Hello,

We are a university group that studies search and rescue. We need a tracked rescue robot with an arm, to carry our experiments and to enter in a yearly competition. It goes into damaged buildings ahead of people, looks round with cameras, a thermal camera and a carbon dioxide sensor, and handles what it finds. We will build two a year ourselves, counting spares.

It must climb and descend 35 degree stairs with 180 mm risers, and lift its own front or rear to get over rubble. It should do 1 m/s on the level and pass a 900 mm door. Folded, it goes in a rack 900 mm long and 850 mm high. Four of us carry it, so 100 kg is the limit.

The arm must hold 2.5 kg at full reach, at least 850 mm from its turning axis. It must come at things from above, in front or the side, and grip objects up to 65 mm across.

It runs on 24 V for two hours. We already own the packs: 25.2 V, 24 Ah, 160 x 80 x 120 mm, 2.9 kg, with a carrying loop on top. We change them in the field without tools.

Expect grit, dust and showers, and falls off steps. A blow must not strip a drive, and the drives that take the knocks should come out as units with the tracks left on. Our software must know the angles of the large joints at power-up, without moving them; the hand may find its own zero. A stop, on the robot or by radio, must cut drive power and leave it standing on the stair.

Our workshop has the usual machine tools, welding and printers. Firms nearby cast, mould, cut and form sheet, cut gears, heat-treat and coat, and we buy from the normal component suppliers.

Regards

## Design

**Stairs against a 900 mm rack**

1. **Load cases.** I size at the 100 kg limit, 981 N. A 35° stair pulls back 981 × sin 35° = 563 N. Sliding supports under the tracks, at a friction of 0.1, add 80 N: 643 N in all. Stair edges lie 180 / sin 35° = 314 mm apart.

2. **A short hull with four swinging tracks.** The main tracks have 550 mm between axles and are 788 mm long overall. That always touches one stair edge, but not always two. A fixed track with a 628 mm flat would hold two and still fit the rack, but it can't lift an end over rubble. Four flippers, 305 mm from axle to axle, do both: stretched out, the axles span 1,160 mm, or three edges.

3. **Two motors for six tracks.** Motors in the flippers would need power through endlessly turning joints. Instead each wheel carries a main and a flipper pulley, and one 400 W gearmotor a side drives one wheel by chain.
   - Torque: 12 N m × 38/12 × 0.98 = 37 N m a side.
   - Pull: 2 × 37 / 0.105 m = 705 N, against 643 N. A 13-tooth motor sprocket would give 705 × 12/13 = 651 N, with only 8 N over for belt losses.
   - Speed: 300 × 12/38 = 95 rpm, or 1.04 m/s.

4. **Guided toothed belts.** T10 belts with a V-guide can't walk off sideways. The guide also stops a grooved pulley from sliding in, so the main pulley is split under the belt's middle and each half enters from its own side. The undriven axle slides 3 mm each way to fit and tension the belt. PTFE runners back the ground run, so that a stair edge can't push it in.

**Axles that carry a wheel and a flipper**

5. **Two 12 mm side plates.** They locate axles, track motors and turret. A welded frame would need its bores machined after welding; laser-cut plates joined by cross bars don't.

6. **Fixed hollow spindles in 7075.** The wheel turns on the spindle and the flipper's shaft turns inside it, so belt tension stays out of the gearboxes. With the whole robot on one flipper track, the 38/28 mm waist sees 162 N m, or 43 MPa.

7. **Flipper drives.** With an end raised and the weight midway between the axles, the tips carry 981 × 275/855 = 316 N. One flipper alone then needs 316 × 0.305 = 96 N m. A size 030 worm gearbox gives only 25 N m, so a planetary stage follows: 1.2 × 40 × 0.53 × 78/18 × 0.95 = 105 N m, rated 100. Its ring gear is held by a tolerance ring, which slips at 130 N m, or 130 × 78/60 = 169 N m at the flipper.

**An arm that folds over the battery**

8. **Six joints and a parallel gripper.** Fewer joints would tie the hand's attitude to its place. Straight, the links add up to 430 + 305 + 213 = 948 mm. The needs below use estimated masses, still to be weighed: upper arm 2.3 kg, forearm 3.7, wrist 1.9, gripper 0.7.

| Joint | Needs, N m | Rated, N m |
|---|---|---|
| Turret, across a 35° slope | 67 × sin 35° = 38 | 80 |
| Shoulder | load 23 + arm 44 = 67 | 80 |
| Elbow | load 13 + arm 13 = 26 | 40 |
| Wrist pitch | about 8 | 10 |
| Wrist yaw | about 6 | 10 |
| Wrist roll, load 100 mm off centre | 2.5 | 10 |

9. **The same gearbox seven times.** Turret, shoulder and elbow add a 3.33:1 planetary stage to the worm gearbox. The turret turns on a 60 × 76 × 8 mm crossed roller bearing. Three self-locking worm motors with 3:1 spur gears move the wrist.

10. **Gripper.** A worm turns two 26-tooth wheels on 34 mm links: 0.8 × 26 × 0.27 / 2 / 0.034 = 83 N a jaw. The jaws open 73 mm and stay parallel.

**Power, stopping and leads**

11. **Pack.** It stands in a chute under a deck hatch with four thumb screws. 25.2 V × 24 Ah = 605 Wh, which allows a mean of 302 W for two hours.

12. **Stop.** Button and radio stop open the relays that feed the contactor and the enable line. That line alone releases the brakes on tracks, flippers, turret, shoulder and elbow. The computer stays on.

13. **Looms outside the arm.** They are easy to change, and clips keep pull off the plugs. Their slack limits the turret to one full turn.

**Making two a year**

- Side plates, arm plates, flipper plates and links: 6061, laser-cut, with bores and seats finished on the mill or in a jig.
- Covers, floors and bulkheads: 5052 sheet, laser-cut, and bent where needed.
- Spindles, shafts, hubs and drums: turned. Blocks: milled from solid.
- Pulleys, tip wheels, skids, cradle and camera housings: sintered PA12. Ribs, grit slots and guide grooves then need no mould.
- Gears: turned, then hobbed or broached; suns and planets case-hardened.
- 212 tread bars a robot: pressed rubber, bonded to the belts.
- Bought: 7 worm gearboxes, 13 gearmotors, belts, chains, bearings, sensors, drivers and computer.

**Assembly and service**

1. Fit spindles and track motors to the side plates; join these with the cross bars; add the skids.
2. Add bulkheads, tray, cradle and pack.
3. Build turret and arm on the bench, lower them in, fix them with six screws through the side plates, then add the top bar.
4. Fit side panels, wheels, chains, main belts and outer pulleys.
5. Slide the flipper drives in by bow and stern, and tighten their screws through the wheels.
6. Close the hull, then fit and tension the flippers.

For service, a flipper drive comes out with its tracks on: remove nose and floor (at the bow, lamps and rails first; at the stern, the rear panel), undo four screws through the wheel, draw it 15 mm inward and take it out by the end.

**Check against the brief**

- 35° stairs: to be tested. At 100 kg the rated pull of 705 N leaves 705 − 643 = 62 N to spare; whether that covers the belts' losses must be measured. The motors' peak is twice the rated pull. Balance on the stair is open too, and a robot that tips can hit someone below: its centre of gravity has to be measured and the safe poses worked out before the first climb, which needs a safety rope.
- Lifting an end: met with both flippers of that end, at 96 N m each against 100 even with all the weight over the lifted axle.
- 1 m/s: met, 1.04.
- 900 mm door: met, 788 mm over the flippers' ribs.
- Rack: met, 788 mm long with one flipper pair folded in and the other upright; about 725 mm high over the wrist's leads, or 725 + 2 × 10 = 745 mm with the wider drums named below.
- 100 kg: to be weighed. The estimate of 75 to 90 kg leaves at worst 100 − 90 = 10 kg for the changes named below. Handles for the four who carry it must still be added.
- 2.5 kg at full reach: open until the changed arm is weighed. On the estimated masses it passes at 948 mm; what the changes below add to the arm must stay within the shoulder's spare 80 − 67 = 13 N m and the wrist pitch's 10 − 8 = 2 N m.
- Approach from above, front and side: to be tested over the joint ranges.
- 65 mm objects: met, 73.
- Cameras, thermal camera and carbon dioxide sensor: met, all fitted.
- Two hours: to be tested; it holds up to a mean of 302 W.
- Your packs, changed without tools: met, through a 176 × 96 mm hatch.
- Grit and showers: missed. The hull is open above its nose, and the chains run open. The bow needs a cover with an air outlet, which lets the looms through as they turn with the turret; the chains need guards that clear idlers, skid posts and wheels. The wrist's spur gears and the gripper's worm run open too and need covers. All are still to be worked out; sealing and cooling must then be tested. The fan's hood alone would let dust in, so a 3 mm filter mat lies on the slots under it; it is changed with the rear panel off.
- Blows: to be tested for flippers and turret. Their ring gears slip, but the worm gearboxes then see 130 × 18/60 = 39 N m, against 25 rated. All seven gearboxes must be of a make that bears this shock, which may cost weight and room. Missed for shoulder, elbow, wrist and gripper, where nothing slips: the first two need tolerance rings too, in drums 100 mm across instead of 80, with both gearboxes set 10 mm further off the foot plate and the forearm to clear them. The others need slip clutches between their self-locking worms and the joints; all these torques are still to be worked out. Nothing slips in the track drives either: what a fall puts on them, the spindles and the printed wheels must be calculated, then drop-tested.
- Drives out as units: met for the flippers. Turret and arm come out as one, once deck, rails, side panels and top bar are off; reaching the panels' low screws behind the treads is to be tried. A track motor needs its sprocket off first; whether that will do is for you to say.
- Angles at power-up: met for flippers, turret, shoulder and elbow, by absolute sensors. The turret's reads both ends of its 360° alike, so the software must stop short of them.
- Stop: to be tested. Each track brake must hold 563 × 0.105 / 2 × 12/38 = 9.3 N m at the motor's shaft, which its maker has to confirm.

Trade-offs I accept: both flipper pairs can't fold inward together. Belt tension is set by hand, without springs.

Still open: with no end stops only software keeps the flipper pairs apart, so they need a separate lock-out. The tip wheels are overhung and toe slightly under belt pull, by an angle to be calculated. The outside looms can snag and need guards.

The model that follows doesn't have the shock-proof gearboxes, the further slipping joints, the bow cover, the flippers' lock-out, the handles, or the guards for chains, gears and looms yet. They hold up its release for building. Balance must be settled before it climbs a stair.

design.py (build123d, millimetres) builds the pieces and their assembly, and ends with product, the parts list, where each made piece names the folder of its shop programs. Part 1 of 5:

FILE: design.py
"""Tracked rescue robot: two main tracks, four flippers, a six-axis arm with a parallel gripper.

Sizes are in the hull's frame: x to the right, y to the rear, z up, from the ground run of the main tracks under the front axle.
On a level floor the lowered front flippers lift its nose; stance() tilts it so.
"""
import math
from collections import defaultdict
from contextlib import contextmanager
from functools import cache

from build123d import *


X, Y, Z = Vector(1, 0, 0), Vector(0, 1, 0), Vector(0, 0, 1)


def sin(degrees):
    return math.sin(math.radians(degrees))


def cos(degrees):
    return math.cos(math.radians(degrees))


def circle_of(d, count, first=0):
    return [(d / 2 * cos(first + k * 360 / count), d / 2 * sin(first + k * 360 / count)) for k in range(count)]


def corners_of(length, width, x=0, y=0):
    return [(x + a * length / 2, y + b * width / 2) for a, b in ((1, 1), (-1, 1), (-1, -1), (1, -1))]


def centres_for(links, pitch, n1, n2, r1, r2):
    """The distance between two wheels that a closed belt or chain of so many pitches spans."""
    c = links * pitch / 3
    for _ in range(30):
        a = math.asin((r1 - r2) / c)
        c = (links - n1 * (0.5 + a / math.pi) - n2 * (0.5 - a / math.pi)) * pitch / 2 / math.cos(a)
    return c


# ---------------------------------------------------------------- standard sizes
PITCH = {2: 0.4, 2.5: 0.45, 3: 0.5, 4: 0.7, 5: 0.8, 6: 1, 8: 1.25}  # ISO metric coarse
CLEAR = {2: 2.4, 2.5: 2.9, 3: 3.4, 4: 4.5, 5: 5.5, 6: 6.6, 8: 9}  # ISO 273 medium
CAP_HEAD = {2: 3.8, 2.5: 4.5, 3: 5.5, 4: 7, 5: 8.5, 6: 10, 8: 13}  # ISO 4762
BUTTON_HEAD = {2.5: 4.7, 3: 5.7, 4: 7.6, 5: 9.5, 6: 10.5, 8: 14}  # ISO 7380
SUNK_HEAD = 2.24  # ISO 10642, in diameters
BEARINGS = {"6908": (40, 62, 12), "6804": (20, 32, 7), "6805": (25, 37, 7), "6004": (20, 42, 12), "6901": (12, 24, 6), "6801": (12, 21, 5), "6806": (30, 42, 7)}
# DIN 471: groove, thickness, lug, back, plier hole, gap
CIRCLIPS = {12: (11.5, 1, 3.3, 1.8, 1.7, 3.3), 14: (13.4, 1, 3.5, 2.1, 1.7, 3.3), 16: (15.2, 1, 3.7, 2.2, 1.7, 3.4), 20: (19, 1.2, 4, 2.6, 2, 3.6), 30: (28.6, 1.5, 5, 3.5, 2, 4.2), 40: (37.5, 1.75, 6, 4.4, 2.5, 5.6)}
KEY_DEPTH = {5: 3}  # DIN 6885: depth of the keyseat in the shaft
WASHERS = {5: (5.3, 15, 1.2), 6: (6.6, 22, 2), 8: (8.4, 24, 2)}  # ISO 7093; M6: ISO 7094
PLAIN_WASHER, THIN_NUTS = (6.4, 12, 1.6), {6: (10, 3), 8: (13, 4)}  # ISO 7089 M6; ISO 4035: across flats, height
HEX_HEAD = {6: (10, 4)}  # ISO 4017: across flats, height
LOCK_NUTS = {3: (5.5, 2.4, 4), 5: (8, 4.7, 6.2)}  # ISO 10511: across flats, hexagon, overall
LEAD_IN = 0.5  # chamfer on shaft ends, spigots and bores
PLAY = 0.04  # of a slip fit, taken off the shaft
SLIDE = 0.02  # of a bearing's inner ring that no press sleeve reaches: it is pushed on by hand (g6)
TIGHT = 0.01  # of a bearing's ring in its housing (N6), or on a journal at a shaft's end (k5)
PRESS = 0.02  # by which the hole for a dowel, or for a ring that only the fit holds, is under size
RAMP = 20  # at the ends of a shaft's waist
LOOM_D, LEAD_D = 18, 10  # the arm's sleeved loom, and the turret's
P_CLIPS = {LOOM_D: (5, 5.3, 12, 1.4, 17), LEAD_D: (5, 5.3, 12, 1.2, 13)}  # screw, hole, width, thickness, from cable to screw
GROMMET_HOLE, CLINCH_HOLE = 25, 5.4
SLEEVE_D, SLEEVE_L, SLEEVE_PROUD = 9, 8, 0.2  # brass sleeves take the screws' load in printed pieces
INSERTS = {3: (4, 6), 5: (6, 8), 6: (8, 12.7)}  # heat-set: thread, then hole and length
HOME_D, HOME_L, HOME_GAP, HOME_MAGNET_T, GLUE_GAP = 4, 20, 1, 2, 0.1  # Hall switch in a smooth barrel, and its magnet

# ---------------------------------------------------------------- tracks
BELT_PITCH, BELT_LAND, BELT_TOOTH, BELT_BACK = 10, 1, 2.5, 3  # T10 with a rubber back
GUIDE_W, GUIDE_H, GUIDE_ANGLE, GUIDE_PLAY = 13, 6.5, 20, 0.5  # K13 V-guide along the middle of the belts' teeth
GUIDE_GAP = 12.5  # left for it in rollers and skids, which bear on the teeth's tips
MAIN_TEETH, TIP_TEETH = 66, 60
MAIN_R, TIP_R = (n * BELT_PITCH / 2 / math.pi for n in (MAIN_TEETH, TIP_TEETH))
MAIN_BELT_TEETH, FLIPPER_BELT_TEETH = 176, 124
MAIN_W, FLIPPER_W = 100, 85
MAIN_X, FLIPPER_X = 146, 272  # inner edges of the belts
CLEAT_PITCH, CLEAT_W, CLEAT_BAR, CLEAT_H = 40, 25, 5, 11
BLOCKS, BLOCK_W, BLOCK_GAP, BLOCK_TAPER = 4, 16, 6, 10
AXLE_Z = MAIN_R + BELT_BACK + CLEAT_H
WHEELBASE = (MAIN_BELT_TEETH - MAIN_TEETH) * BELT_PITCH / 2
DRIVEN_AXLE = {1: WHEELBASE, -1: 0}  # the right motor drives the rear wheel, the left one the front wheel
AXLE_TRAVEL = 3  # each way: the other axle slides in to take the main belt, and out to tension it to 350 N a run
FLIPPER_L = centres_for(FLIPPER_BELT_TEETH, BELT_PITCH, MAIN_TEETH, TIP_TEETH, MAIN_R, TIP_R)
TOOTH_STEP = 360 / MAIN_TEETH
FRONT_DROOP, REAR_DROOP = 5 * TOOTH_STEP, 180  # below level; the rear pair lies stowed beside the main tracks
RIM, RIB, PULLEY_FLANGE = 6, 2.5, 3
AXLE_BOLT_CIRCLE, ACCESS_D = 88, 13  # the axles' screws are reached, and pass, through the wheels
PULLEY_BOLTS, PULLEY_BOSS_D = circle_of(AXLE_BOLT_CIRCLE, 6, 30), 16
GRIT_SLOT, GRIT_LAND, WEB_WINDOW = 4.4, 4, 34  # a slot under each tooth gap, the rim left at its ends, and the webs' windows
PULLEY_NOSE_D = 106

# ---------------------------------------------------------------- hull
HULL_W, WALL = 250, 12
INSIDE_W = HULL_W - 2 * WALL
HULL_BOTTOM, HULL_TOP = 46, 340
NOSE_Y, NOSE_LOW, NOSE_HIGH, NOSE_TOP, SLOPE = -115, 84, 156, 205, 48
CHIN_Y = NOSE_Y + NOSE_LOW - HULL_BOTTOM
BROW_Y = NOSE_Y + (NOSE_TOP - NOSE_HIGH) / math.tan(math.radians(SLOPE))
DECK_FRONT = NOSE_Y + (HULL_TOP - NOSE_HIGH) / math.tan(math.radians(SLOPE))
DECK_REAR = 400
BACK_SLOPE = math.degrees(math.atan2(HULL_TOP - NOSE_TOP, WHEELBASE - BROW_Y - DECK_REAR))
BACK_L = (HULL_TOP - NOSE_TOP) / sin(BACK_SLOPE)
RAIL_W, RAIL_T, RAIL_L = 25, 3, (HULL_TOP - NOSE_HIGH) / sin(SLOPE)
RAIL_SCREWS = (12, 38, RAIL_L - 45)
SHEET, PANEL_T = 2, 1.5
BAR_W, BAR_H, BAR_SCREWS, BAR_HOLES = 20, 12, 11, (-95, -60, 60, 95)  # cross bars
CHIN_BAR, BROW_BAR = (-62, HULL_BOTTOM + SHEET + BAR_H / 2), (-52, NOSE_TOP - SHEET - BAR_H / 2)
TRAY_BARS = [(372, BROW_BAR[1]), (481, BROW_BAR[1])]
BAY_Y, BAY_L, BULKHEAD_FLANGE, BULKHEAD_SCREWS = WHEELBASE / 2, 126, 22, (100, 300)  # battery bay
BAY_BARS = [(BAY_Y + u, HULL_BOTTOM + BAR_H / 2) for u in (-30, 30)]  # they carry the belly when it grounds under the pack
BARS = [CHIN_BAR, BROW_BAR, (WHEELBASE - CHIN_BAR[0], CHIN_BAR[1]), (WHEELBASE - BROW_BAR[0], BROW_BAR[1]), *TRAY_BARS, *BAY_BARS]
TOP_BAR_H, TOP_BAR_T = 25, 12
TOP_BAR = (DECK_FRONT + 4 + TOP_BAR_T / 2, HULL_TOP + SHEET - TOP_BAR_H / 2)
FLOOR_SCREWS, BAY_SCREWS, DECK_SCREWS, BACK_SCREWS = (90, 195), (BAY_Y - 52, BAY_Y + 52), (100, 235, 370), (25, BACK_L - 30)
HATCH_OPENING, HATCH_LAP, GASKET_T = (176, 96), 16, 2  # in the deck
PANEL_LOW = 222
PANEL_SCREWS = [(-6, 260), (75, 232), (200, 330), (350, 330), (350, 232), (530, 232)]
SKIN = 2.5  # left under the side plates' pockets
POCKET_R = 9
BAY_POCKET, BROW_POCKET, STERN_POCKET = corners_of(120, 144, BAY_Y, 152), [(-36, 178), (130, 178), (130, 222), (-20, 222)], [(498, 178), (586, 178), (570, 222), (498, 222)]
NOSE_POCKET = [(-105, 88), (-85, 68), (-57, 68), (-57, 182), (-73, 182), (-105, 146)]
END_POCKET, MOTOR_POCKET = [(74, 58), (140, 58), (186, 96), (186, 170), (74, 170)], corners_of(78, 40, 147, 150)
SIDE_WINDOWS = [[(-8, 242, 6), (188, 242, 8), (188, 292, 8), (37, 292, 8)], [(y, z, 8) for y, z in corners_of(116, 90, BAY_Y, 277)], [(364, 240, 8), (522, 240, 6), (392, 322, 8), (364, 322, 8)]]

# ---------------------------------------------------------------- worm gearboxes, size 030
SMALL_BOX = dict(centres=30, foot=40, top=57, half=40, width=56, hollow=63, bore=14, key=5, pilot=55, bolts=65, boss=75, face=55, feet=(54, 44))
WORM_RATIO, SPIGOT_H = 40, 2.5
BOX_BOLTS, BOX_KEY = circle_of(SMALL_BOX["bolts"], 4, 45), (SMALL_BOX["key"], 45)  # key: width, length
MAGNET_RISE, BRIDGE_WEB, BOARD_RISE, BRIDGE_RISE = 4, 7.3, 9.5, 11.5  # from a gearbox's face to the magnet, the web over it, the sensor's board and its holder's back
MOTOR_SQUARE, MOTOR_HOLES, MOTOR_FLANGE, MOTOR_PILOT = 56, corners_of(47, 47), 5, 38  # NEMA 23 face
MOTOR_D, MOTOR_L = 42, 120

# ---------------------------------------------------------------- planetary stages of flippers, turret, shoulder and elbow
MODULE, BACKLASH = 1, 0.05
SUN_TEETH, PLANET_TEETH, RING_TEETH, PLANETS = 18, 21, 60, 3
PLANET_CIRCLE, PLANET_PIN, PLANET_BORE = (SUN_TEETH + PLANET_TEETH) * MODULE, 10, 12
PLANET_PINS = circle_of(PLANET_CIRCLE, PLANETS)
PLANET_T, RING_T, DRUM_GAP = 12, 12.5, 0.5

# ---------------------------------------------------------------- axles
STAGE_D, STAGE_BASE, STAGE_RING_D, STAGE_BORE = 100, 8, 75, 78  # a tolerance ring 75 x 12 x 1.5 lies between ring and bore
SPINDLE_SPIGOT, SPINDLE_FLANGE, SPINDLE_SEAT = 2, 14, 50
SPINDLE_X = INSIDE_W / 2 - SPINDLE_FLANGE - SPINDLE_SPIGOT
STAGE_L = STAGE_BASE + RING_T + DRUM_GAP + SPINDLE_SPIGOT
STAGE_X = SPINDLE_X + SPINDLE_SPIGOT - STAGE_L
BOX_X = STAGE_X - SMALL_BOX["width"] / 2  # middle of a flipper's gearbox
HUB_X, HUB_L, HUB_D, HUB_COLLAR, HUB_BORE, HUB_WAIST, HUB_SEAT = 132, 228, 68, 4, 57, 63, 16
PLATE_X, PLATE_T, PLATE_R, HUB_NOSE = 366, 8, 70, 22.5
SHAFT_FLANGE, SHAFT_SHOULDER, SQUARE, SQUARE_L, END_FLOAT = 9, 23.5, 16, 38.5, 0.3
INNER_BEARING_X, OUTER_BEARING_X = SPINDLE_X + SHAFT_FLANGE + 1, PLATE_X - HUB_NOSE - BEARINGS["6804"][2]
SPINDLE_L = PLATE_X - 1.5 - SPINDLE_X
SPINDLE = [(STAGE_BORE - PLAY, SPINDLE_SPIGOT), (STAGE_D, SPINDLE_FLANGE), (SPINDLE_SEAT - PLAY, WALL), (45, HUB_X - HULL_W / 2), (40 - SLIDE, SPINDLE_L - HUB_X + SPINDLE_X)]
SPINDLE_BORE = [(57, SHAFT_FLANGE + 0.5), (37 - TIGHT, 7.5), (34, 2), (28, OUTER_BEARING_X - INNER_BEARING_X - 9), (32 - TIGHT, 8), (32.4, HUB_NOSE - 2.5)]
SPINDLE_BOLTS, SPINDLE_BOLT_SUNK = circle_of(AXLE_BOLT_CIRCLE, 6), 3.5
SPINDLE_KEEPERS, STAGE_BOLTS = SPINDLE_BOLTS[::3], [p for k, p in enumerate(SPINDLE_BOLTS) if k % 3]  # two end in the spindle; four hold the flipper's gearing too
STAGE_PULL = 15  # by which that gearing is drawn inward off its pins, before it leaves by the bow or the stern
AXLE_JACK_U, AXLE_JACK, AXLE_JACK_SCREWS = 61, (12, 40, 16), 26  # from the axle; length, width, height
FLIPPER_HUB = [(SHAFT_SHOULDER, 2), (30, HUB_NOSE - 2), (34 - PLAY, PLATE_T), (72, 8)]
FLIPPER_HUB_BOLTS = circle_of(54, 6)
FLIPPER_SHAFT = [(54, SHAFT_FLANGE), (28, 1 - END_FLOAT), (25 - SLIDE, 9 + END_FLOAT), (SHAFT_SHOULDER, OUTER_BEARING_X - INNER_BEARING_X - 9), (20 - SLIDE, SQUARE_L + 6.5)]
FLIPPER_SHAFT_L = sum(length for _, length in FLIPPER_SHAFT)
STAGE_PIN_L, ROD_D, ROD_FLAT, ROD_PLUG = 20, 5, 4.5, 5  # the rod carries the sensor's magnet through the hollow sun, and plugs into the flipper's shaft
ROD_X = BOX_X - SMALL_BOX["width"] / 2 - MAGNET_RISE
ROD_L = SPINDLE_X + ROD_PLUG - ROD_X
STAGE_SUN = [(SMALL_BOX["bore"] - PLAY, 53), ((SUN_TEETH + 2) * MODULE, SPINDLE_X - DRUM_GAP - BOX_X - SMALL_BOX["hollow"] / 2)]
STAGE_SUN_KEY = (*BOX_KEY, STAGE_SUN[0][1] / 2)  # width, length, middle
TIP_HUB_X, TIP_HUB_L, TIP_HUB_D, TIP_FLANGE_D, TIP_FLANGE_T = 276, 76, 50, 85, 5
TIP_RIBS = 180 / TIP_TEETH  # under a tooth
TIP_BOLTS = circle_of(72, 6, TIP_RIBS)
TIP_AXLE = [(20 - SLIDE, TIP_HUB_L + 4), (25, 6), (36, PLATE_X - TIP_HUB_X - TIP_HUB_L - 6), (16 - PLAY, PLATE_T + 8)]
TENSION_TRAVEL, SLIDER, SLIDER_T = 30, 48, 14  # run right back, the wheels' flanges pass inside the belt's guide
PLATE_RIB_T, PLATE_RIB_H, PLATE_RIB_V, PLATE_RIB_END = 6, 20, 44, 25
PLATE_RIB_SCREWS = [u for a in (-15, 15, 100) for u in (a, FLIPPER_L - a)]
JACK_U, JACK_L, JACK_W, JACK_H, JACK_SCREWS = 50, 14, 64, 20, 44
ROLLER_D, ROLLER_L, ROLLER_STAND = 40, 76, 22
ROLLER_OFF = MAIN_R - BELT_LAND - BELT_TOOTH - ROLLER_D / 2  # from the line of the axles
SKID_POSTS, SKID_POST_D, SKID_Z, SKID_L = (BAY_Y - 100, BAY_Y + 100), 16, 62, 330
RUNNER_L, RUNNER_W, RUNNER_T, RUNNER_RAMP, RUNNER_SUNK, RUNNER_HEAD = SKID_L - 8, 20, 6, (15, 4), 1.5, 3.5  # the screws' heads lie below the sliding face
RUNNER_SCREWS, RUNNER_OFF = (-135, -45, 45, 135), (GUIDE_GAP + RUNNER_W) / 2
SKID_X, SKID_SOLE = HULL_W / 2 + ROLLER_STAND + 0.15, BELT_BACK + CLEAT_H + BELT_LAND + BELT_TOOTH + 0.2 - SKID_Z  # its inner end; its runners' face, from its posts
FLIPPER_ROLLER = (156, -ROLLER_OFF + 156 * (MAIN_R - TIP_R) / FLIPPER_L)
CHAIN_PITCH, CHAIN_LINKS, CHAIN_ROLLER, SPROCKET_T = 9.525, 56, 6.35, 5.3  # ISO 606 06B-1
WHEEL_SPROCKET, MOTOR_SPROCKET, SPROCKET_HUB_D = 38, 12, 25
CHAIN_R1, CHAIN_R2 = (CHAIN_PITCH / 2 / math.sin(math.pi / n) for n in (WHEEL_SPROCKET, MOTOR_SPROCKET))
CHAIN_TAUT = centres_for(CHAIN_LINKS, CHAIN_PITCH, WHEEL_SPROCKET, MOTOR_SPROCKET, CHAIN_R1, CHAIN_R2)
CHAIN_C = CHAIN_TAUT - 0.25  # gives a new chain its running play
CHAIN_DROOP, CHAIN_PLATE = 12, 8.2
CHAIN_TAPER = math.degrees(math.asin((CHAIN_R1 - CHAIN_R2) / CHAIN_C))
IDLER_D, IDLER_L, IDLER_HEAD, IDLER_U, IDLER_TRAVEL = 30, 16, (18, 2), 82, 24  # sinks into the upper run as the chain wears, by up to 1.5 %
IDLER_V = (CHAIN_R1 + (CHAIN_PLATE + IDLER_D) / 2 - IDLER_U * sin(CHAIN_TAPER)) / cos(CHAIN_TAPER)
TRACK_MOTOR_D, TRACK_MOTOR_L, TRACK_MOTOR_PILOT, TRACK_MOTOR_BOLTS = 62, 185, 40, circle_of(52, 4, 45)

# ---------------------------------------------------------------- lamps
LAMP_PLATE_W, LAMP_PLATE_H, LAMP_PLATE_T, LAMP_PLATE_Y = 150, 42, 3, -68
LAMP_Z, LAMP_X, LAMP_D, BEZEL_SCREWS, BEZEL_T = 20, 26, 24, 62, 9

# ---------------------------------------------------------------- turret
TURRET_Z, TURRET_T, TURRET_REAR = 304, 10, 150  # underside of the turret plate
TURRET_SCREWS = (52, 92, 132)
SLEW_BORE, SLEW_D, SLEW_H, SLEW_SHOULDERS = 60, 76, 8, (65, 71)  # slim crossed roller bearing
TABLE_D, CLAMP_T, CLAMP_GAP, CLAMP_SCREWS = 95, 3, 0.2, circle_of(84, 8, 22.5)  # each ring stands a little proud of its seat, so that it is clamped
TURRET_FLOOR = TURRET_Z + TURRET_T - 1
SLEW_Z = TURRET_FLOOR + DRUM_GAP + CLAMP_T
TURRET_CARRIER = [(SLEW_BORE - SLIDE, SLEW_Z + SLEW_H - TURRET_FLOOR - CLAMP_GAP), (SLEW_SHOULDERS[0], 2)]
TURRET_MESH_Z = SLEW_Z + SLEW_H + TURRET_CARRIER[1][1] + DRUM_GAP
TURRET_PIN_L, CARRIER_SCREWS, CARRIER_SUNK = 30, circle_of(44, PLANETS, 43) + circle_of(44, PLANETS, 77), 5.5
FOOT_T, FOOT_SPIGOT = 6, 1
FOOT_SCREWS = [p for angle in (-34, -16, 16, 34) for p in circle_of((TABLE_D + STAGE_BORE) / 2, 2, angle)]  # beside the shoulder's gearbox
TABLE_TOP = TURRET_MESH_Z + RING_T + DRUM_GAP + FOOT_SPIGOT
TABLE_BORE = [(SLEW_D - TIGHT, SLEW_H - CLAMP_GAP), (SLEW_SHOULDERS[1], TURRET_MESH_Z - SLEW_Z - SLEW_H), (STAGE_BORE, TABLE_TOP - TURRET_MESH_Z)]
TABLE_H, TABLE_SEAM = TABLE_TOP - SLEW_Z - CLAMP_GAP, 12
SHOULDER_Z = TABLE_TOP + FOOT_T + SMALL_BOX["foot"]
TURRET_SUN_Z = TURRET_Z + (SMALL_BOX["hollow"] - SMALL_BOX["width"]) / 2 - STAGE_SUN[0][1]
TURRET_SUN = [STAGE_SUN[0], (STAGE_SUN[1][0], TURRET_MESH_Z + RING_T - TURRET_SUN_Z - STAGE_SUN[0][1])]
TURRET_ROD_L = 100
LOOM_BRACKET_T, BRACKET_CLIP = 4, (0, -44)  # its clip's screw, from the shoulder motor's axis

# ---------------------------------------------------------------- shoulder and elbow
DRUM_D, CARRIER_T, LID_T = 78, 10, 7
CARRIER_D, SKIRT_BORE, RING_D = 77, 77.4, 80  # the ring's skirt runs over an O-ring in the carrier
O_RING, SEAL_Z, SEAL_W = (74, 2), 3, 2.6  # bore and cord; middle and width of its groove
ARM_X = SMALL_BOX["width"] / 2 + CARRIER_T + DRUM_GAP + RING_T + LID_T  # inner faces of the upper arm's plates
DRUM_SCREWS, DRUM_DOWELS = [p for k, p in enumerate(circle_of(70.5, 6)) if k % 3], circle_of(70.5, 2)
ARM_HUB_T, READ_HEAD_T = 20, 7
ENCODER_RING, ENCODER_GAP, RING_SEAT, RING_BOSS = (44, 56, 4), 1, 3.5, 1.5  # bore, diameter, width; from the read head; its seat's depth, in a boss on the hub
SUN_FACE = 18.5
SUN_SHAFT = [(12 + TIGHT, 6), (14 - PLAY, ARM_X - 6 + SMALL_BOX["hollow"] / 2), ((SUN_TEETH + 2) * MODULE, SUN_FACE), (14.5, ARM_X - 6 - SMALL_BOX["hollow"] / 2 - SUN_FACE), (12 + TIGHT, 6)]
SUN_KEY = (*BOX_KEY, ARM_X - 2)
UPPER_L, UPPER_T, UPPER_W, UPPER_RISE = 430, 5, 62, 30
UPPER_CLIPS = corners_of(240, 45, UPPER_L / 2)
UPPER_BOX, UPPER_BOX_U = (90, 54), 245  # ties the two plates together against twist
UPPER_BOX_SCREWS, UPPER_BOX_DOWELS = corners_of(71, 44), corners_of(81, 28)[::2]
FORE_L, FORE_OFF, FORE_T, FORE_R, FORE_RISE, ROOT_H = 300, 52, 6, 22, 5, 22
FORE_X = SMALL_BOX["width"] / 2
ROOT_L, ROOT_V = 96, SMALL_BOX["foot"] + ROOT_H / 2 + 1
ROOT_SCREWS, ROOT_DOWELS = ([(side * u, ROOT_V) for side in (-1, 1)] for u in (39, 13))  # the dowels line the two pitch bearings up
FORE_SPACERS = [(85, FORE_OFF), (145, FORE_OFF)]
ARM_BOX, ARM_BOX_AT, WRIST_BOX, WRIST_BOX_Z = (48, 44, 22), (218, FORE_OFF + 6), (26, 30, 17), 33  # junction boxes

# ---------------------------------------------------------------- wrist
PINION_TEETH, GEAR_TEETH, GEAR_T = 22, 66, 8
WRIST_CENTRES = (PINION_TEETH + GEAR_TEETH) * MODULE / 2
GEAR_D = (GEAR_TEETH + 2) * MODULE
WRIST_MOTOR_HOLES, WRIST_SHAFT = corners_of(48, 30, -11), 15
BLOCK_X, BLOCK_Z, BLOCK_FRONT, BLOCK_REAR, YAW_SPAN = 36, 40, 61, 14, 32
PITCH_BOLTS, YAW_PLATE_BOLTS, YAW_BOLTS = corners_of(16, 30), corners_of(24, 29), corners_of(28, 28)
WRIST_PLATE_T, YAW_MOTOR_ANGLE = 4, -15
WRIST_L, HOUSING_R, HOUSING_BACK, HOUSING_LOW, HOUSING_H, HOUSING_LIP = 113, 25, 35, -31, 53, 1.5
HOUSING_BOLTS = [(-18, 27), (18, 27)]
TOOL_BOSS = 2  # keeps the palm clear of the pinion
GEAR_Z = HOUSING_LOW - WRIST_SHAFT - TOOL_BOSS  # underside of the roll gear, from the yaw axis
ROLL_GEAR = [(62, TOOL_BOSS), (GEAR_D, GEAR_T), (33.5, WRIST_SHAFT - GEAR_T), (30 - SLIDE, HOUSING_H + 4)]
ROLL_WEB = 4
PITCH_HOME, YAW_HOME, ROLL_HOME = 17, (0, 28), circle_of(56, 1, 225)[0]  # the home switches, from their joints' axes

# ---------------------------------------------------------------- gripper, from the roll gear's underside
GRIP_WHEEL_TEETH, GRIP_WORM_D, GRIP_WORM_L = 26, 12, 16
GRIP_LEAD = math.degrees(math.atan(MODULE / GRIP_WORM_D))
INNER_PIVOT, OUTER_PIVOT = ((GRIP_WHEEL_TEETH * MODULE + GRIP_WORM_D) / 2, -26), (52, -12)
FINGER_PIN = (OUTER_PIVOT[0] - INNER_PIVOT[0], OUTER_PIVOT[1] - INNER_PIVOT[1])
LINK_L, LINK_W, LINK_T, LINK_ANGLE, LINK_DOWEL, GRIP_PIN = 34, 13, 3, 45, 7.5, 5
FINGER_T, PALM_GAP, PALM_T, PALM_H = 8, 15, 3, 10
PALM_BLOCK, PALM_BOLTS, PALM_SCREW = (12, 40), (17, 27), 35
STEP_Z, STEP_W, STEP_H, STEP_SCREWS = -47, 18, 10, 5.8  # the worm's step bearing
JAW_X, JAW_TOP, JAW_TIP, PAD_T = -14, -66, -100, 2
FINGER = [(-9, 3, 6), (37, 24, 6.5), (43, 9, 6), (24, -8, 8), (24, -74, 12), (18, -85, 3), (8, -90, 2), (8, JAW_TIP, 2), (JAW_X, JAW_TIP, 1), (JAW_X, JAW_TOP + 1, 1), (9, -60, 5), (9, -16, 6), (-4, -8, 6)]
GRIP_MOTOR_D, GRIP_MOTOR_L, GRIP_MOTOR_BOLTS = 22, 72, circle_of(17, 2)
GRIP_SHAFT, GRIP_FLAT = (6, 5.5), 9  # diameter and across the flat; length of the flat
JAW_Z = INNER_PIVOT[1] - LINK_L * cos(LINK_ANGLE) + (JAW_TOP + JAW_TIP) / 2  # middle of the pads
SHUT_ANGLE = math.degrees(math.asin((PAD_T - JAW_X - INNER_PIVOT[0]) / LINK_L))

# ---------------------------------------------------------------- cameras and electrics
EYE_W, EYE_H, EYE_L, CAMERA = 60, 34, 76, 22
THERMAL_W, THERMAL_H, THERMAL_L = 56, 38, 30
THERMAL_AT = (100, -37, -52)  # middle of its underside, from the wrist's centre
THERMAL_SCREWS = [(92, -12), (112, -12)]
SMALL_CAMERA, GRIP_EYE = (12, 8), (-14, 0, 3.5)  # width and length; the grip camera's face, in the thermal camera's housing
GAS_X, GAS_Z, GAS_HOLES = 155, 13, (-4, 10)
TRAY_W, TRAY_Y, TRAY_L = 200, 460, 226
BOARD_W, BOARD_L, BOARD_T, BOARD_R, BOARD_AT, STANDOFF = 90, 80, 1.6, 3, (52, 422), 8
BOARD_HOLES = corners_of(BOARD_W - 10, BOARD_L - 10)
BATTERY, CRADLE_FLOOR, CRADLE_WALL, CRADLE_EAR = (160, 80, 120), 3, 2.3, 4
CRADLE_Z = HULL_BOTTOM + BAR_H
CRADLE_H, CRADLE_SILL, CRADLE_WINDOW = HULL_TOP - 3 - CRADLE_Z, 50, (60, 132)  # a window in each end, for the strap and the pack's leads
# Bought units: length, width, height, and the two tapped holes in the base
UNITS = {"Computer": (92, 96, 36, 70), "Track controller": (75, 70, 18, 60), "Motor driver": (74, 52, 17, 60), "Fuse block": (80, 40, 28, 60), "Radio": (70, 36, 18, 50), "Contactor": (54, 40, 42, 44)}
ON_TRAY = {"Computer": (-50, 427), "Fuse block": (-52, 507), "Contactor": (58, 508), "Radio": (20, 551)}
UNIT_X, LOW_ROW, HIGH_ROW = 38, 206, 301
DRIVER_PLUGS, PLUG_DEPTH = {"Motor driver": ("Driver plug", (-1, 1)), "Track controller": ("Controller plug", (-1,))}, 9  # on their lower and upper edges, so far off the bulkhead
STUD_X, STUD_L, LUG_T = 10, 8, 1  # the contactor's M8 studs
ON_FRONT_BULKHEAD = [(name, x, z) for name, z in (("Motor driver", LOW_ROW), ("Track controller", HIGH_ROW)) for x in (-UNIT_X, UNIT_X)]
ON_REAR_BULKHEAD = [("Motor driver", x, z) for z in (LOW_ROW, HIGH_ROW) for x in (-UNIT_X, UNIT_X)]
PORT_X, PORT_ROWS, LOW_PORT_Z = 92, (220, 257, 294), 151
BULKHEAD_PORTS = [(x, LOW_PORT_Z) for x in (-BOX_X, 0, BOX_X)] + [(x, z) for x in (-PORT_X, PORT_X) for z in PORT_ROWS]
LOOM_CLIP, LEAD_CLIP = (-71, 46), (58, 232)  # under the turret plate; on the left side plate
FAN_SCREWS, HOOD, HOOD_H = 40, 56, 14  # of a 50 mm fan
FILTER_W, FILTER_T = 46, 3  # the mat on its slots
STOP_AT, ISOLATOR_AT, CHARGE_AT, AERIALS, FAN_AT = (75, 0), (75, -65), (75, 65), [(205, -75), (205, 75)], (140, 0)


# ================================================================ features
def rounded(corners):
    """A flat face through corners (x, y) or (x, y, radius)."""
    points, edges, marks = [Vector(c[0], c[1]) for c in corners], [], []
    for k, c in enumerate(corners):
        p, r = points[k], c[2] if len(c) > 2 else 0
        a, b = (points[k - 1] - p).normalized(), (points[(k + 1) % len(points)] - p).normalized()
        half = math.acos(max(-1, min(1, a.dot(b)))) / 2
        marks.append((p + a * (r / math.tan(half)), p + (a + b).normalized() * (r / math.sin(half) - r), p + b * (r / math.tan(half))) if r else (p, None, p))
    for (start, middle, end), following in zip(marks, marks[1:] + marks[:1]):
        if middle is not None:
            edges.append(Edge.make_three_point_arc(start, middle, end))
        if (following[0] - end).length > 1e-6:
            edges.append(Edge.make_line(end, following[0]))
    return Face(Wire(edges))


def slab(corners, z, thickness, mode=Mode.ADD, plane=Plane.XY):
    """Extrudes an outline from height z above a plane."""
    face = corners if isinstance(corners, Face) else rounded(corners)
    extrude(plane.offset(z) * face, amount=thickness, dir=plane.z_dir, mode=mode)


def pad(length, width, x=0, y=0, r=0):
    return [(a, b, r) for a, b in corners_of(length, width, x, y)]


def disc(d, x=0, y=0):
    return Face(Wire.make_circle(d / 2, Plane((x, y, 0))))


def slot(width, a, b):
    """The face of a round-ended slot between two centres."""
    along = (Vector(*b) - Vector(*a)).normalized() * (width / 2)
    across = Vector(-along.Y, along.X)
    ends = [Vector(*a) - along + across, Vector(*a) - along - across, Vector(*b) + along - across, Vector(*b) + along + across]
    return Face(Wire([Edge.make_three_point_arc(ends[0] + along, Vector(*a) - along, ends[1] + along), Edge.make_line(ends[1] + along, ends[2] - along),
                      Edge.make_three_point_arc(ends[2] - along, Vector(*b) + along, ends[3] - along), Edge.make_line(ends[3] - along, ends[0] + along)]))


def spun(points, origin=(0, 0, 0), axis=Z):
    """The solid of an outline of (diameter, height) turned about an axis."""
    solid = Solid.revolve(Face(Wire.make_polygon([(d / 2, 0, z) for d, z in points])), 360, Axis.Z)
    return solid.moved(Location(Plane(origin, z_dir=axis)) if axis != Z else Location(origin))


def contour(steps, inside=False):
    """(diameter, height) along steps of (diameter, length), with a lead-in on every edge that stands out."""
    points, z, out = [], 0, -1 if inside else 1
    for k, (d, length) in enumerate(steps):
        before, after = (steps[j][0] if 0 <= j < len(steps) else d - out * 9 for j in (k - 1, k + 1))
        lead = [LEAD_IN * (d > 0 and length > 1.2 and out * (d - other) > 1.5) for other in (before, after)]
        points += [(d - out * 2 * lead[0], z), (d, z + lead[0])] if lead[0] else [(d, z)]
        z += length
        points += [(d, z - lead[1]), (d - out * 2 * lead[1], z)] if lead[1] else [(d, z)]
    return points


def note(part, kind, **sizes):
    """Keeps a feature's sizes with the piece, as a drawing's hole table does."""
    part.__dict__.setdefault("table", []).append(dict(kind=kind, **sizes))


def done(part):
    piece = part.part
    piece.table = getattr(part, "table", [])
    return piece


def turned(part, outside, bore=None):
    length = sum(step[1] for step in outside)
    bore = [(bore, length)] if isinstance(bore, (int, float)) else bore
    add(spun(contour(outside) + (contour(bore, True)[::-1] if bore else [(0, length), (0, 0)])))
    note(part, "turned", outside=outside, bore=bore, length=length)


def waist(part, outer, d, low, high):
    """Relieves a shaft between its seats."""
    run = (outer + 1 - d) / 2 / math.tan(math.radians(RAMP))
    add(spun([(outer + 1, low), (d, low + run), (d, high - run), (outer + 1, high)]), mode=Mode.SUBTRACT)
    note(part, "waist", outer=outer, d=d, low=low + run, high=high - run)


def groove(part, outer, d, low, width):
    add(spun([(d, low), (outer + 1, low), (outer + 1, low + width), (d, low + width)]), mode=Mode.SUBTRACT)
    note(part, "groove", d=d, outer=outer, z=low, width=width)


def slotted(part, width, a, b, thickness):
    """A milled slot between two centres, right through a plate."""
    slab(slot(width, a, b), 0, thickness, Mode.SUBTRACT)
    note(part, "slot", width=width, a=Vector(*a), b=Vector(*b))


def circlip_groove(part, shaft, z, side):
    """DIN 471 groove whose bearing flank lies at z; the clip lies on that side of it."""
    root, width = CIRCLIPS[shaft][0], CIRCLIPS[shaft][1] + 0.1
    groove(part, shaft, root, z if side > 0 else z - width, width)


def keyseat(part, shaft, width, length, middle):
    """DIN 6885 keyseat on the +x side of a shaft along z."""
    floor = shaft / 2 - KEY_DEPTH[width]
    slab(slot(width, (0, middle - (length - width) / 2), (0, middle + (length - width) / 2)), floor, width, Mode.SUBTRACT, Plane.YZ)
    note(part, "keyseat", shaft=shaft, width=width, length=length, middle=middle, floor=floor)


def keyway(part, bore, width, z, length):
    """DIN 6885 keyway on the +x side of a bore along z."""
    reach = bore / 2 + width - KEY_DEPTH[width] + 0.3
    slab(pad(reach, width, reach / 2), z, length, Mode.SUBTRACT)
    note(part, "keyway", width=width, reach=reach, z=z, length=length)


def at(points, z):
    return [Vector(p[0], p[1], z) for p in points]


def holes(part, points, way, d, depth, blind=False, sink=0, recess=None, tap=0, ream=False):
    """Holes from points along way. sink: a countersink's diameter; recess: a counterbore's diameter and depth."""
    core = round(tap - PITCH[tap], 2) if tap else d
    drilled = depth + (3 * PITCH[tap] if tap and blind else 0)
    mouth = [(sink, 0), (d, (sink - d) / 2)] if sink else [(recess[0], 0), recess, (d, recess[1])] if recess else [(d, 0)]
    floor = [(d, depth), *([(core, depth), (core, drilled)] if drilled > depth else []), (0, drilled + blind * core / 2 * math.tan(math.radians(20)))]
    add([spun([(0, 0), *mouth, *floor], Vector(p), way) for p in points], mode=Mode.SUBTRACT)
    note(part, "holes", points=[Vector(p) for p in points], way=way, d=d, core=core, depth=depth, drilled=drilled, blind=blind, sink=sink, recess=recess, tap=tap, ream=ream)


def tapped(part, points, way, m, depth, blind=True):
    holes(part, points, way, m, depth, blind, tap=m)


def cleared(part, points, way, m, depth, recess=None):
    holes(part, points, way, CLEAR[m], depth, recess=recess)


def for_inserts(points, z, side, m):
    """Printed holes for heat-set inserts, from height z; side: 1 upward, -1 downward."""
    hole, depth = INSERTS[m][0], INSERTS[m][1] + 3
    for x, y in points:
        slab(disc(hole, x, y), z - depth * (side < 0), depth, Mode.SUBTRACT)


def for_sleeves(part, points, thickness):
    """Holes down from points through a printed piece, relieved so that the screws' heads bear on the sleeves."""
    holes(part, points, -Z, SLEEVE_D, thickness, recess=(11, thickness - SLEEVE_L + SLEEVE_PROUD))


def countersunk(part, points, way, m, depth):
    holes(part, points, way, CLEAR[m], depth, sink=round(SUNK_HEAD * m, 2))


def folded(part, corners, t, length):
    """Sheet along z whose outer face follows corners; it turns left at each of them, with an inner radius of t."""
    points = [Vector(*c) for c in corners]
    left = [Z.cross((b - a).normalized()) for a, b in zip(points, points[1:])]
    inner = [p + (a + b) * (t / (1 + a.dot(b))) for p, a, b in zip(points, left[:1] + left, left + left[-1:])]
    bent = [0, *[1] * (len(points) - 2), 0]
    slab([(p.X, p.Y, 2 * t * b) for p, b in zip(points, bent)] + [(p.X, p.Y, t * b) for p, b in zip(inner, bent)][::-1], -length / 2, length)
    note(part, "folded", corners=corners, t=t, length=length)


def gear_face(teeth, backlash=BACKLASH, tip=1, root=1.25):
    """Involute teeth of 20 degrees, one of them on the +x axis."""
    r = teeth * MODULE / 2
    base, low, high = r * cos(20), r - root * MODULE, r + tip * MODULE
    involute = lambda rho: math.degrees(math.tan(a := math.acos(min(base / rho, 1))) - a)
    half = lambda rho: math.degrees((math.pi * MODULE / 2 - backlash) / 2 / r) + involute(r) - involute(rho)
    polar = lambda rho, a: Vector(rho * cos(a), rho * sin(a))
    start = max(base, low + 0.3)
    edges = []
    for k in range(teeth):
        a, step = k * 360 / teeth, 360 / teeth
        foot = half(start) + math.degrees(0.12 / low)
        radii = (start, (start + high) / 2, high)
        edges += [Edge.make_line(polar(low, a - foot), polar(start, a - half(start))), Edge.make_three_point_arc(*[polar(p, a - half(p)) for p in radii]),
                  Edge.make_line(polar(high, a - half(high)), polar(high, a + half(high))),
                  Edge.make_three_point_arc(*[polar(p, a + half(p)) for p in radii[::-1]]), Edge.make_line(polar(start, a + half(start)), polar(low, a + foot)),
                  Edge.make_line(polar(low, a + foot), polar(low, a + step - foot))]
    return Face(Wire(edges))


def teeth_on(part, teeth, z, width):
    """Cuts spur teeth into a turned blank."""
    gaps = Face(Wire.make_circle(teeth * MODULE / 2 + 2 * MODULE), [gear_face(teeth, tip=1.02).outer_wire()])
    slab(gaps, z, width, Mode.SUBTRACT)
    note(part, "teeth", teeth=teeth, z=z, width=width, helix=0)


def flatted(d, across):
    """The face of a shaft with one flat, on the +x side."""
    x = across - d / 2
    y = math.sqrt(d * d / 4 - x * x)
    return Face(Wire([Edge.make_three_point_arc((x, y), (-d / 2, 0), (x, -y)), Edge.make_line((x, -y), (x, y))]))


def round_loop(s, h, r1, r2, c):
    """The place and outward angle s along a loop and h outside it, from the far side of wheel 1 over the top."""
    a = math.asin((r1 - r2) / c)
    wrap1, run, wrap2 = r1 * (math.pi / 2 + a), c * math.cos(a), r2 * (math.pi / 2 - a)
    half = wrap1 + run + wrap2
    s %= 2 * half
    side, s = (1, s) if s <= half else (-1, 2 * half - s)
    if s < wrap1:
        turn, centre, r = math.pi - s / r1, (0, 0), r1
    elif s < wrap1 + run:
        turn, centre, r = math.pi / 2 - a, ((s - wrap1) * math.cos(a), -(s - wrap1) * math.sin(a)), r1
    else:
        turn, centre, r = (half - s) / r2, (c, 0), r2
    return centre[0] + (r + h) * math.cos(turn), side * (centre[1] + (r + h) * math.sin(turn)), side * math.degrees(turn)


def loop_length(r1, r2, c):
    a = math.asin((r1 - r2) / c)
    return r1 * (math.pi + 2 * a) + 2 * c * math.cos(a) + r2 * (math.pi - 2 * a)


def loop_wire(h, r1, r2, c):
    a = math.asin((r1 - r2) / c)
    p, q = Vector(math.sin(a), math.cos(a)) * (r1 + h), Vector(c, 0) + Vector(math.sin(a), math.cos(a)) * (r2 + h)
    return Wire([Edge.make_line(p, q), Edge.make_three_point_arc(q, (c + r2 + h, 0), (q.X, -q.Y)), Edge.make_line((q.X, -q.Y), (p.X, -p.Y)), Edge.make_three_point_arc((p.X, -p.Y), (-r1 - h, 0), p)])


# ================================================================ bought: fasteners and bearings
def socket(d, top, depth):
    slab(circle_of(0.8 * d / cos(30), 6), top - depth, depth, Mode.SUBTRACT)


def make_screw(kind, d, length):
    with BuildPart() as screw:
        tip = [(0, -length), (0.78 * d, -length), (d, 0.11 * d - length)]
        if kind == "cap":
            add(spun([*tip, (d, 0), (CAP_HEAD[d], 0), (CAP_HEAD[d], 0.9 * d), (CAP_HEAD[d] - 0.17 * d, d), (0, d)]))
            socket(d, d, 0.55 * d)
        elif kind == "button":
            add(spun([*tip, (d, 0), (BUTTON_HEAD[d], 0), (BUTTON_HEAD[d], 0.08 * d), (0.9 * BUTTON_HEAD[d], 0.22 * d), (0.78 * d, 0.55 * d), (0, 0.55 * d)]))
            socket(0.75 * d, 0.55 * d, 0.33 * d)
        elif kind == "hex":
            add(spun([*tip, (d, 0), (0, 0)]))
            slab(circle_of(HEX_HEAD[d][0] / cos(30), 6), 0, HEX_HEAD[d][1])
        elif kind == "sunk":
            add(spun([*tip, (d, -(SUNK_HEAD - 1) * d / 2), (SUNK_HEAD * d, 0), (0, 0)]))
            socket(0.75 * d, 0, 0.44 * d)
        else:
            add(spun([*tip, (d, 0), (0, 0)]))
            socket(0.6 * d, 0, 0.5 * d)
    return screw.part


def make_lock_nut(m):
    flats, hexagon, height = LOCK_NUTS[m]
    with BuildPart() as nut:
        slab(circle_of(flats / cos(30), 6), 0, hexagon)
        add(spun([(0, hexagon), (0.94 * flats, hexagon), (0.8 * flats, height), (0, height)]))
        slab(disc(m), 0, height, Mode.SUBTRACT)
    return nut.part


def make_thin_nut(m):
    flats, height = THIN_NUTS[m]
    with BuildPart() as nut:
        slab(circle_of(flats / cos(30), 6), 0, height)
        slab(disc(m), 0, height, Mode.SUBTRACT)
    return nut.part


def make_thumb_screw():
    """DIN 464 M4 x 10, without its knurl"""
    with BuildPart() as thumb:
        add(spun([(0, -10), (3.2, -10), (4, -9.6), (4, 0), (8, 0), (8, 6), (15.2, 6), (16, 6.4), (16, 9.1), (15.2, 9.5), (0, 9.5)]))
    return thumb.part


def make_tube(bore, d, length):
    with BuildPart() as tube:
        add(spun([(bore, 0), (d, 0), (d, length), (bore, length)]))
    return tube.part


def make_bearing_ring(number, outer):
    bore, d, width = BEARINGS[number]
    split = bore + 0.32 * (d - bore)
    seat, race, corner = (d, split + 0.2, d - 0.6) if outer else (bore, split, bore + 0.6)
    with BuildPart() as ring:
        add(spun([(race, 0), (corner, 0), (seat, 0.3), (seat, width - 0.3), (corner, width), (race, width)]))
    return ring.part


def make_circlip(shaft):
    root, t, lug, back, hole, gap = CIRCLIPS[shaft]
    inner, across = root / 2, gap / 2 + hole
    down = math.sqrt((inner + lug - hole) ** 2 - across**2)
    with BuildPart() as ring:
        with BuildSketch() as flat:
            with Locations((0, 0.2 * back)):
                Circle(inner + 0.8 * back)
            with Locations((-across, -0.6 * inner), (across, -0.6 * inner)):
                Rectangle(2 * hole, inner + lug, align=(Align.CENTER, Align.MAX))
            Circle(inner + lug, mode=Mode.INTERSECT)
            Circle(inner, mode=Mode.SUBTRACT)
            Rectangle(gap, inner + 2 * lug, align=(Align.CENTER, Align.MAX), mode=Mode.SUBTRACT)
            fillet(flat.vertices(), 0.15 * back)
            with Locations((-across, -down), (across, -down)):
                Circle(hole / 2, mode=Mode.SUBTRACT)
        extrude(amount=t)
    return ring.part


def make_key(width, length):
    with BuildPart() as key:
        slab(slot(width, ((width - length) / 2, 0), ((length - width) / 2, 0)), 0, width)
        chamfer(key.edges().filter_by(Axis.Z, reverse=True), 0.3)
    return key.part


def make_clinch_nut():
    with BuildPart() as nut:
        add(spun([(4, -0.9), (CLINCH_HOLE, -0.9), (CLINCH_HOLE, 0), (7.9, 0), (7.9, 2), (4, 2)]))
    return nut.part


def make_grommet():
    with BuildPart() as grommet:
        for z in (0, -SHEET - 2):
            slab(disc(GROMMET_HOLE + 5), z, 2)
        fillet(grommet.edges(), 0.8)
        slab(disc(GROMMET_HOLE), -SHEET, SHEET)
        slab(disc(GROMMET_HOLE - 6), -SHEET - 2, SHEET + 4, Mode.SUBTRACT)
        fillet(grommet.edges().filter_by(GeomType.CIRCLE).filter_by(lambda e: abs(e.radius - GROMMET_HOLE / 2 + 3) < 0.01), 0.4)
    return grommet.part


def make_p_clip(d):
    """The cable runs along y above x = 0; the screw is on +x."""
    _, hole, width, t, reach = P_CLIPS[d]
    r, bend, end = (d + t) / 2, 1 + t / 2, reach + width / 2
    middle, upper = r + t / 2, 1.5 * t + 0.2
    fall = math.degrees(math.asin((middle - upper - bend) / (r + bend)))
    with BuildPart() as band:
        with BuildLine(Plane.XZ) as path:
            Line((end, t / 2), (0, t / 2))
            CenterArc((0, middle), r, -90, -270 - fall)
            CenterArc(((r + bend) * cos(fall), upper + bend), bend, 180 - fall, 90 + fall)
            Line(((r + bend) * cos(fall), upper), (end, upper))
        with BuildSketch(Plane((end, 0, t / 2), Y, -X)):
            Rectangle(width, t)
        sweep(path=path.line)
        slab(disc(hole, reach), 0, 5, Mode.SUBTRACT)
        fillet(band.edges().filter_by(Axis.Z).group_by(Axis.X)[-1], 0.4 * width)
    return band.part


def make_dowel(d, length):
    with BuildPart() as dowel:
        add(spun([(0, 0), (0.8 * d, 0), (d, d / 10), (d, length - d / 10), (0.8 * d, length), (0, length)]))
    return dowel.part


def make_pull_dowel():
    with BuildPart() as dowel:
        add(make_dowel(4, 24))
        holes(dowel, [(0, 0, 24)], -Z, 2.5, 6, blind=True)
    return dowel.part


def make_o_ring():
    with BuildPart() as ring:
        Torus(sum(O_RING) / 2, O_RING[1] / 2)
    return ring.part

def make_slew_ring(outer):
    split = (SLEW_BORE + SLEW_D) / 2
    with BuildPart() as ring:
        turned(ring, [(SLEW_D if outer else split - 0.1, SLEW_H)], split + 0.1 if outer else SLEW_BORE)
    return done(ring)


# ================================================================ bought: drives
def make_gearbox_case(box):
    """Output along z, the worm along x above it, its input on +x."""
    half, width, worm = box["half"], box["width"], box["centres"]
    wheel = 2 * worm - 12
    with BuildPart() as case:
        slab(pad(2 * half, box["foot"] + box["top"], 0, (box["top"] - box["foot"]) / 2, 3), -width / 2, width)
        for side in (-1, 1):  # cast recesses between feet and flange
            slab(pad(2 * half - 12, box["foot"] + box["top"] - 24, 0, (box["top"] - box["foot"]) / 2, 4), side * (width / 2 - 3) - 3, 6, Mode.SUBTRACT)
            for y in (10 - box["foot"], box["top"] - 10):
                slab(pad(12, 3, -half, y), side * (width / 2 - 4) - 4, 8, Mode.SUBTRACT)
        slab(disc(box["boss"]), -width / 2, width)
        slab(disc(box["pilot"]), -width / 2 - SPIGOT_H, width + 2 * SPIGOT_H)
        for z in (-6, 0, 6):  # cooling ribs
            slab(pad(6, box["foot"] - 10, -half, -box["foot"] / 2 - 2), z - 1.5, 3, Mode.SUBTRACT)
        add(spun([(0, 0), (11, 0), (11, 2.5), (5, 2.5), (5, 0.5), (0, 0.5)], (-half, 1, 0), -X))  # oil plug
        slab(disc(44, worm, 0), half, box["face"] - half, plane=Plane.YZ)
        slab(pad(MOTOR_SQUARE, MOTOR_SQUARE, worm, 0, 4), box["face"] - 9, 9, plane=Plane.YZ)
        seat = box["bore"] + 11.1
        add(spun([(0, -width), (seat, -width), (seat, -10), (wheel + 6, -10), (wheel + 6, 10), (seat, 10), (seat, width), (0, width)]), mode=Mode.SUBTRACT)
        add(spun([(0, -half), (32, -half), (32, 4 - half), (15.1, 4 - half), (15.1, -20), (22, -20), (22, 20), (15.1, 20), (15.1, box["face"] - 3), (MOTOR_PILOT + 0.1, box["face"] - 3), (MOTOR_PILOT + 0.1, box["face"]), (0, box["face"])], (0, worm, 0), X), mode=Mode.SUBTRACT)
        holes(case, [(-half, worm + y, z) for y, z in [*corners_of(26, 40), (21, 0)]], X, 4, 3)
        for side in (-1, 1):
            tapped(case, at(circle_of(box["bolts"], 4, 45), side * width / 2), -side * Z, 6, 13, False)
        for y, way in ((-box["foot"], Y), (box["top"], -Y)):
            tapped(case, [(x, y, z) for x, z in corners_of(*box["feet"])], way, 6, 8.5, False)
        tapped(case, [(box["face"], worm + y, z) for y, z in MOTOR_HOLES], -X, 4, 9, False)
    return done(case)


def make_gearbox_wheel(box):
    half, shaft, wheel = box["hollow"] / 2, box["bore"] + 11, 2 * box["centres"] - 16.4
    with BuildPart() as part:
        add(spun([(box["bore"], -half), (shaft, -half), (shaft, -9.9), (wheel, -9.9), (wheel, 9.9), (shaft, 9.9), (shaft, half), (box["bore"], half)]))
        keyway(part, box["bore"], box["key"], -half, 2 * half)
    return part.part


def make_gearbox_worm(box):
    with BuildPart() as worm:
        add(spun([(0, 4.2 - box["half"]), (15, 4.2 - box["half"]), (15, -19.9), (16, -19.9), (16, 19.9), (15, 19.9), (15, box["face"] - 3.5), (0, box["face"] - 3.5)]))
        slab(flatted(8, 7), box["face"] - 22, 20, Mode.SUBTRACT)
    return worm.part


def make_gearbox_cap():
    with BuildPart() as cap:
        turned(cap, [(32, 4)])
    return cap.part


BEHIND = Plane((0, 0, 0), X, -Z)


def make_gearmotor():
    """Face on z = 0, body behind it: planetary stages, motor, brake and encoder, with a socket at the end."""
    with BuildPart() as motor:
        slab(pad(MOTOR_SQUARE, MOTOR_SQUARE, r=4), -MOTOR_FLANGE, MOTOR_FLANGE)
        slab(disc(MOTOR_PILOT), -MOTOR_FLANGE, MOTOR_FLANGE, Mode.SUBTRACT)
        add(spun([(0, -MOTOR_L), (36, -MOTOR_L), (38, 1 - MOTOR_L), (38, -102), (MOTOR_D, -102), (MOTOR_D, -42), (40, -42), (40, -41), (MOTOR_D, -41), (MOTOR_D, -MOTOR_FLANGE), (MOTOR_PILOT, -MOTOR_FLANGE), (MOTOR_PILOT, 2), (8.1, 2), (8.1, -15), (0, -15)]))
        slab(keyed("Motor plug"), MOTOR_L, SOCKETS["Motor plug"][2], plane=BEHIND)
        cleared(motor, at(MOTOR_HOLES, 0), -Z, 4, MOTOR_FLANGE)
    return motor.part


def make_flatted_shaft(d, across, buried, out, flat):
    with BuildPart() as shaft:
        slab(disc(d), -buried, buried + out - flat)
        slab(flatted(d, across), out - flat, flat)
    return shaft.part


def make_track_motor():
    with BuildPart() as motor:
        add(spun([(0, -TRACK_MOTOR_L), (48, -TRACK_MOTOR_L), (50, -170), (58, -170), (58, -142), (60, -142), (60, -50), (TRACK_MOTOR_D, -50), (TRACK_MOTOR_D, 0), (TRACK_MOTOR_PILOT - PLAY, 0), (TRACK_MOTOR_PILOT - PLAY, 4), (14.1, 4), (14.1, -30), (0, -30)]))
        slab(keyed("Track motor plug"), TRACK_MOTOR_L, SOCKETS["Track motor plug"][2], plane=BEHIND)
        tapped(motor, at(TRACK_MOTOR_BOLTS, 0), -Z, 5, 11)
    return done(motor)


def make_track_motor_shaft():
    with BuildPart() as shaft:
        slab(disc(14), -29.9, 57)
        keyseat(shaft, 14, 5, 16, 17)
    return shaft.part


def sprocket_face(teeth):
    r, seat, edges = CHAIN_PITCH / 2 / math.sin(math.pi / teeth), CHAIN_ROLLER / 2 + 0.12, []
    for k in range(teeth):
        turn = lambda p, step=0: Vector(*p).rotate(Axis.Z, 180 + (k + step) * 360 / teeth)
        flank, tip = (r - seat * cos(62), seat * sin(62)), (r + 2, seat * sin(62) + 1.9)
        edges += [Edge.make_three_point_arc(turn((flank[0], -flank[1])), turn((r - seat, 0)), turn(flank)), Edge.make_line(turn(flank), turn(tip)),
                  Edge.make_line(turn(tip), turn((tip[0], -tip[1]), 1)), Edge.make_line(turn((tip[0], -tip[1]), 1), turn((flank[0], -flank[1]), 1))]
    return Face(Wire(edges))


def make_wheel_sprocket():
    with BuildPart() as sprocket:
        slab(sprocket_face(WHEEL_SPROCKET).rotate(Axis.Z, CHAIN_DROOP), 0, SPROCKET_T)
        slab(disc(HUB_D + PLAY), 0, SPROCKET_T, Mode.SUBTRACT)
        cleared(sprocket, at(PULLEY_BOLTS, 0), Z, 6, SPROCKET_T)
        holes(sprocket, at(SPINDLE_BOLTS, 0), Z, ACCESS_D, SPROCKET_T)
    return sprocket.part


def make_motor_sprocket():
    with BuildPart() as sprocket:
        slab(sprocket_face(MOTOR_SPROCKET).rotate(Axis.Z, 180), 0, SPROCKET_T)
        slab(disc(SPROCKET_HUB_D), -11, 11)
        slab(disc(14), -11, 11 + SPROCKET_T, Mode.SUBTRACT)
        keyway(sprocket, 14, 5, -11, 11 + SPROCKET_T)
        tapped(sprocket, [(-SPROCKET_HUB_D / 2, 0, -4)], X, 4, 7.5, False)
    return done(sprocket)


def make_chain():
    """Round the wheel sprocket at the origin and the motor sprocket on +x; its link plates are drawn as bands and its runs straight"""
    wrap = WHEEL_SPROCKET * (0.25 + CHAIN_TAPER / 360)
    run = CHAIN_LINKS / 2 - wrap - MOTOR_SPROCKET * (0.25 - CHAIN_TAPER / 360)
    arc1, link, arc2 = 2 * math.pi * CHAIN_R1 / WHEEL_SPROCKET, CHAIN_C * cos(CHAIN_TAPER) / run, 2 * math.pi * CHAIN_R2 / MOTOR_SPROCKET
    along = lambda k: min(k, wrap) * arc1 + min(max(k - wrap, 0), run) * link + max(k - wrap - run, 0) * arc2
    pins = [round_loop(math.copysign(along(abs(k)), k), 0, CHAIN_R1, CHAIN_R2, CHAIN_C)[:2] for k in range(1 - CHAIN_LINKS // 2, CHAIN_LINKS // 2 + 1)]
    with BuildPart() as chain:
        for z in (-5.4, 2.9):
            slab(Face(loop_wire(CHAIN_PLATE / 2, CHAIN_R1, CHAIN_R2, CHAIN_C), [loop_wire(-CHAIN_PLATE / 2, CHAIN_R1, CHAIN_R2, CHAIN_C)]), z, 2.5)
        with Locations(*pins):
            Cylinder(CHAIN_ROLLER / 2, 5.8)
    return chain.part


def guide_flank(depth, play=0):
    """From a belt's middle to the flank of its V-guide, that deep under the roots of its teeth."""
    return GUIDE_W / 2 + play - depth * math.tan(math.radians(GUIDE_ANGLE))


def make_belt(teeth, r2, c, width):
    """The guide's notches, which let it bend, are left out"""
    tooth = [(-2.65, 0), (-1.74, BELT_TOOTH), (1.74, BELT_TOOTH), (2.65, 0)]
    inside = [round_loop(k * loop_length(MAIN_R, r2, c) / teeth + u, -BELT_LAND - depth, MAIN_R, r2, c)[:2] for k in range(teeth) for u, depth in tooth]
    taper = math.degrees(math.asin((MAIN_R - r2) / c))
    section = [(MAIN_R - BELT_LAND - depth, width / 2 + side * guide_flank(depth)) for depth, side in ((-0.5, -1), (GUIDE_H, -1), (GUIDE_H, 1), (-0.5, 1))]
    with BuildPart() as belt:
        slab(Face(loop_wire(BELT_BACK, MAIN_R, r2, c), [Wire.make_polygon(inside)]), 0, width)
        sweep(Face(Wire.make_polygon([(rho * sin(taper), rho * cos(taper), z) for rho, z in section])), loop_wire(0, MAIN_R, r2, c))
    return belt.part


def make_wrist_motor():
    """Mounting face on z = 0, shaft at the origin, the motor on -x."""
    with BuildPart() as motor:
        slab(pad(58, 40, -11, 0, 3), -33, 33)
        slab(disc(13), 0, 1)
        add(spun([(0, 0), (31.5, 0), (31.5, 44), (28, 44), (28, 52), (12, 52), (12, 56), (0, 56)], (-40, 0, -16.5), -X))
        slab(disc(8.1), -30, 31, Mode.SUBTRACT)
        tapped(motor, at(WRIST_MOTOR_HOLES, 0), -Z, 4, 6.5, False)
    return done(motor)


def make_grip_motor():
    with BuildPart() as motor:
        add(spun([(0, -GRIP_MOTOR_L), (20, -GRIP_MOTOR_L), (GRIP_MOTOR_D, 1 - GRIP_MOTOR_L), (GRIP_MOTOR_D, 0), (12 - PLAY, 0), (12 - PLAY, 2), (GRIP_SHAFT[0] + 0.1, 2), (GRIP_SHAFT[0] + 0.1, -10), (0, -10)]))
        tapped(motor, at(GRIP_MOTOR_BOLTS, 0), -Z, 2, 4.5, False)
    return done(motor)
